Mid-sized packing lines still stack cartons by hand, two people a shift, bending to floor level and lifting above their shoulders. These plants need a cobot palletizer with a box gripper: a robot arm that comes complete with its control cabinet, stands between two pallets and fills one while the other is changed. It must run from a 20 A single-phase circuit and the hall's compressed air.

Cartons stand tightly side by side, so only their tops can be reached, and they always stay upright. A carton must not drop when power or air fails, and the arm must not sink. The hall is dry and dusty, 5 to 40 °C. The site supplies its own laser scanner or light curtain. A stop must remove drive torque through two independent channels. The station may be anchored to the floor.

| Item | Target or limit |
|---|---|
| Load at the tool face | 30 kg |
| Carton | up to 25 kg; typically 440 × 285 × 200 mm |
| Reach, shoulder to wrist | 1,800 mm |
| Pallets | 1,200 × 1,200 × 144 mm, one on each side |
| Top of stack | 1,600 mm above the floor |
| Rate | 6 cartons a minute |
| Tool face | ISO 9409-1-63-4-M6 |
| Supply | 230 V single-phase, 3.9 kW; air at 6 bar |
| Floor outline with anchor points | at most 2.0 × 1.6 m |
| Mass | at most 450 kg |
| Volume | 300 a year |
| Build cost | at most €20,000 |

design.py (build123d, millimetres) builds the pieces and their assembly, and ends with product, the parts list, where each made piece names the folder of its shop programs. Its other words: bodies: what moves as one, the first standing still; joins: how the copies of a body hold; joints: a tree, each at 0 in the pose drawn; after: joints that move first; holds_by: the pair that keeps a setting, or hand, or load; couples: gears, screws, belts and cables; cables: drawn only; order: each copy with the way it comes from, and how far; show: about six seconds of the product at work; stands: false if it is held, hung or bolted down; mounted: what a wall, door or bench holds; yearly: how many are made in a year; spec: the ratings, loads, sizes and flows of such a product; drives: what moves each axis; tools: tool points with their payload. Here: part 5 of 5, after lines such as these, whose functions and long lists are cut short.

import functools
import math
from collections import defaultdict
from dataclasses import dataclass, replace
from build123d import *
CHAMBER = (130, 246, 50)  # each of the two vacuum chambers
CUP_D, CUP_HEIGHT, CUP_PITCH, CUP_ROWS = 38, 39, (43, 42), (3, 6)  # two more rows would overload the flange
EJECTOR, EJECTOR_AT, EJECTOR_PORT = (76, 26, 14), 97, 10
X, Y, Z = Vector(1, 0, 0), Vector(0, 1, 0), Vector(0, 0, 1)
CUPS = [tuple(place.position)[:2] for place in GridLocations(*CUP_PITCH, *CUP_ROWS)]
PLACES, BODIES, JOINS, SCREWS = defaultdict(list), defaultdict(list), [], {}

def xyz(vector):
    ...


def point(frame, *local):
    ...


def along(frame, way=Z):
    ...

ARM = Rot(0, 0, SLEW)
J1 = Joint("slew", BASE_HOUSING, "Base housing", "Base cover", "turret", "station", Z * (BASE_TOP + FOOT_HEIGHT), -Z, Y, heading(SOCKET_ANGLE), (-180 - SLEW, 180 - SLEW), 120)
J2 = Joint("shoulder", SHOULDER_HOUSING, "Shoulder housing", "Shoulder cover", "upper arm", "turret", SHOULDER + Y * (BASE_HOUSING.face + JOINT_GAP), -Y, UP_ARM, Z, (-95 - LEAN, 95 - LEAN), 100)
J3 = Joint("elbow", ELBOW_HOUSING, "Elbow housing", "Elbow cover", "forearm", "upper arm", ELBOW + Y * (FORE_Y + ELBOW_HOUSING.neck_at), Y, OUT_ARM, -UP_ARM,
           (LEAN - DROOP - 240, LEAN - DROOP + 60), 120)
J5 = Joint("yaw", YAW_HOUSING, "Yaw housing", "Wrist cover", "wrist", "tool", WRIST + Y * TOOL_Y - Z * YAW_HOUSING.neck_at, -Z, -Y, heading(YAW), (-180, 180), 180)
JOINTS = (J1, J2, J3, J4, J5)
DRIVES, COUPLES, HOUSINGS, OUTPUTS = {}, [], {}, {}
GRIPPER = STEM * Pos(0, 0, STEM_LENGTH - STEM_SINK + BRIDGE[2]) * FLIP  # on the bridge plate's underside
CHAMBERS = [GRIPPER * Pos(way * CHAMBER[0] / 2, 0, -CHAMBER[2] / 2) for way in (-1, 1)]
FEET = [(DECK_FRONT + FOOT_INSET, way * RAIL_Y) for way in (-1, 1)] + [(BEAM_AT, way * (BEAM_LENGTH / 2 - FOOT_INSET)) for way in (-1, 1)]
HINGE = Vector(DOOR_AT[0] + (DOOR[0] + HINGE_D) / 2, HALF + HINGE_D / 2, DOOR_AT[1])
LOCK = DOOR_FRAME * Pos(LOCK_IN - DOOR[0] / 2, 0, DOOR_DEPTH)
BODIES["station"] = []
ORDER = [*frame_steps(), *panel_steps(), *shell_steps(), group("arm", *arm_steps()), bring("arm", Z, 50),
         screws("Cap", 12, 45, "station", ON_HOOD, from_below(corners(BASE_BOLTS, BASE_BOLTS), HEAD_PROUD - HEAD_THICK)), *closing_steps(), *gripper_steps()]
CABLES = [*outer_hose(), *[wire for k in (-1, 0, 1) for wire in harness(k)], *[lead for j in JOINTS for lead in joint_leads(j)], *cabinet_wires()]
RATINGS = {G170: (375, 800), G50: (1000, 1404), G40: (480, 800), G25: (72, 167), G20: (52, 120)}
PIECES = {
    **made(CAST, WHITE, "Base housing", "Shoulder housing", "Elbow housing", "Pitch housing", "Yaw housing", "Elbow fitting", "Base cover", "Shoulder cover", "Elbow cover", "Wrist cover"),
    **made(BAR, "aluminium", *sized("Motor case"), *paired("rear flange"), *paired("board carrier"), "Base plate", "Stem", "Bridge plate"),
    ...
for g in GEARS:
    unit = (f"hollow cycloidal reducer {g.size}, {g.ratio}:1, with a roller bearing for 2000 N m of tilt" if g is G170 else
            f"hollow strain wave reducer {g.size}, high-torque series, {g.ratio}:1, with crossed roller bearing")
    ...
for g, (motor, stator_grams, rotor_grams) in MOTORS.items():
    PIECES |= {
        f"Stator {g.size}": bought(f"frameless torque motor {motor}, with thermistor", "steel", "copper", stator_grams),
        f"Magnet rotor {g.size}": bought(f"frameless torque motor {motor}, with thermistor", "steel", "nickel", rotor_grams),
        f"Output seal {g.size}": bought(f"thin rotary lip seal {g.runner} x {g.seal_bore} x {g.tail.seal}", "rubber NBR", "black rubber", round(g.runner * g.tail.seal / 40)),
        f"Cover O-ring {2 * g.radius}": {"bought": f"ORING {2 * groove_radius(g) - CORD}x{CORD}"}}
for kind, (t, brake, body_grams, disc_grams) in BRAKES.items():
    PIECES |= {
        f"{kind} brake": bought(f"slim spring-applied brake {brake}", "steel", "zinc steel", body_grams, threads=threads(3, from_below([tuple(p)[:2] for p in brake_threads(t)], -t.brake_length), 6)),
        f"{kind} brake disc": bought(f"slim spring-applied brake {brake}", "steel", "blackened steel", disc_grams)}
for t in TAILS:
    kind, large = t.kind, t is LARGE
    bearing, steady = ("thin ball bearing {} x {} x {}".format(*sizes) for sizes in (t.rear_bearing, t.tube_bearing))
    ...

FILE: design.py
def hinges(j):
    """The axis, and the rotor that turns it."""
    on, moves = (j.output, j.case) if j in (J1, J2, J3) else (j.case, j.output)
    line = {"type": "hinge", "at": xyz(point(j.frame, 0, 0, j.gear.out)), "axis": xyz(along(ARM, Z if j in (J1, J5) else Y))}
    return [{"name": j.name, "on": on, "moves": moves, **line, "range": list(j.travel)}, {"name": j.rotor, "on": j.case, "moves": j.rotor, **line}]


PLACE_POSE = {"shoulder": 17.6, "elbow": 9.3, "level": -26.9}
product = {
    "name": "Five-axis cobot carton palletizer",
    "yearly": 300,
    "pieces": PIECES,
    "bodies": dict(BODIES),
    "joins": JOINS,
    "joints": [hinge for j in JOINTS for hinge in hinges(j)] + [
        {"name": "lock", "type": "hinge", "on": "door", "moves": "lock", "at": xyz(LOCK.position), "axis": [0, 1, 0], "range": [0, 90]},
        {"name": "door", "type": "hinge", "on": "station", "moves": "door", "at": xyz(HINGE), "axis": [0, 0, -1], "range": [0, 170], "after": {"lock": 90}, "holds_by": "hand"}],
    "couples": COUPLES,
    # With the full payload plumb at 1,800, gravity asks about 940 N m of the shoulder and 370 of the elbow: both within their rated torque.
    # They pass it only with the loaded tool laid level at full stretch, which the controller allows with a carton only in a rescue.
    # "level" passes its rated torque there too, and for the second of a fast, loaded swing at full stretch.
    "drives": [{"joint": j.name, "by": DRIVES[j.name], "rated": RATINGS[j.gear][0], "peak": RATINGS[j.gear][1], "speed": j.speed, "brake": True} for j in JOINTS],
    "tools": [{"on": "Vacuum chamber-1", "at": xyz(point(GRIPPER, 0, 0, -CHAMBER[2] - CUP_HEIGHT)), "payload_kg": 25}],
    # Mains, 230 V 17 A: 32 A plug, gland, main switch, circuit breaker, line filter, then the three supplies. Deck, shell, door and both column covers
    #   have an earth stud each, wired to the earth bar on the panel.
    # Drives, 48 V 73 A from the drive supply: a 63 A breaker, which passes the 73 A of a lift, two contactors in series, and the plus block; 0 V goes to the earthed minus block.
    #   The blocks feed the brake chopper and the arm: three wires of 4 mm2 a pole, each through a 30 A contact of its own in the M23 plug (24 A at most), to the slew's board.
    #   From there the red and black harness is 10 mm2, and its ring lugs share a pair of 85 A screw terminals on each large board; the elbow's board feeds
    #   the wrist's 4 mm2 through a 30 A fuse. Shoulder and elbow lift the full load at full speed with 3,450 W; the controller holds the sum of all axes to 3,500 W.
    #   Each board runs its motor by three phase wires on screw terminals. Peaks: shoulder 73 A, slew 64, elbow 50 (boards for 75); level 19, yaw 14 (boards for 25).
    # Pre-charge: the first contactor and the pre-charge relay close, and 10 ohms across the second contactor fill the boards' 3.3 mF with 4.8 A at most. That contactor
    #   closes after 0.3 s (nine time constants) if the boards report 45 V, else all drop. The mirror contacts of all three lie in series in the safety relay's feedback loop,
    #   so that a welded one bars the next reset.
    # Logic and brakes, 48 V 2.5 A from the brake supply, which stays on in a stop. Its 0 V goes to the minus block, so that both return by the black harness, which is never switched.
    #   The grey control cable runs from the terminal row through the M16 plug, and has eight cores:
    #   logic supply from that supply; two for the brake rail, and torque enable A and B, from it through the safety relay's contacts; the CAN pair and its 0 V from the controller's
    #   isolated port (a 120 ohm plug ends it on the yaw board). Each board switches its brake by two transistors in series and a twin lead, reads the coil's voltage back,
    #   reads its motor's thermistor, and feeds and reads its two encoders at 5 V by a cable each.
    # Controls, 24 V 10 A from the control supply: controller, safety relay and fan. The controller feeds and reads the screen, lamps, the two pallet-ready buttons,
    #   pallet sensors, pressure switch, vacuum switches and the conveyor's signals, and switches the ejectors' suction and blow-off valves.
    # Stops: the stop buttons of console and gate, and the site's laser scanner or light curtain on the yellow cable, reach the safety relay on two channels each.
    #   After 0.4 s, in which the drives may slow down, it drops both contactors, enable A (all high gates), enable B (all low gates) and, by two contacts in series,
    #   the brake rail. No motor can feed that rail, so the brakes close whatever the boards do. The guard's field covers the whole sweep, with the console, and the arm
    #   works by itself only while that field is clear. The only reset and start are in the gate's switch box, which the site mounts outside the guard.
    # Rescue: the brake rail is never live without both contactors and both enables, and a board opens its brake only once its motor holds the load. With the key turned,
    #   the relay takes the pendant's enabling button in place of guard and reset, and the rocker jogs one axis, chosen on the screen, at 50 mm/s at most; the other brakes
    #   stay shut. Without mains the station's plug goes over to the portable battery supply's adapter lead, and the same jog works.
    #   If a drive is dead, the arm is slung from a hoist first, and a 48 V service lead on a brake's plug then frees that one joint.
    # Air, 6 bar: gland, filter regulator, then two 8 mm tubes, always under pressure, to the ejectors. Their suction valves are open without power. To let go, these shut
    #   and the blow-off valves fill each chamber (1.2 l, 0.6 bar) in under 0.5 s. If the air fails, the non-return valves keep the vacuum while the pressure switch has the carton set down.
    "cables": CABLES,
    "order": ORDER,
    "show": [{"move": {"shoulder": -10, "elbow": -12, "level": 22}, "seconds": 0.8},
             {"move": {"slew": -65, "yaw": 90}, "seconds": 1.1},
             {"move": PLACE_POSE, "seconds": 0.9}, {"light": True, "seconds": 0.3},
             {"move": {"shoulder": -10, "elbow": -12, "level": 22}, "seconds": 0.8},
             {"move": {"slew": 115, "yaw": -90}, "seconds": 1.8},
             {"move": PLACE_POSE, "seconds": 0.9}],
    # Each foot is anchored to the floor through its lug; the four M12 anchors come from the site.
    "mounted": [f"Levelling foot-{k + 1}" for k in range(len(FEET))],
    "stands": False,
    "spec": {"grams": 400000, "volts": 230, "watts": 3900,
             "flows": [{"of": "air", "bar": 0.6, "bore": 3, "in": xyz(point(chamber, *CUPS[0], -CHAMBER[2] / 2 - 19)),  # the vacuum, from a cup to its ejector's exhaust
                        "out": xyz(point(chamber, 0, EJECTOR_AT + 30, (CHAMBER[2] + EJECTOR[2]) / 2))} for chamber in CHAMBERS]},
}
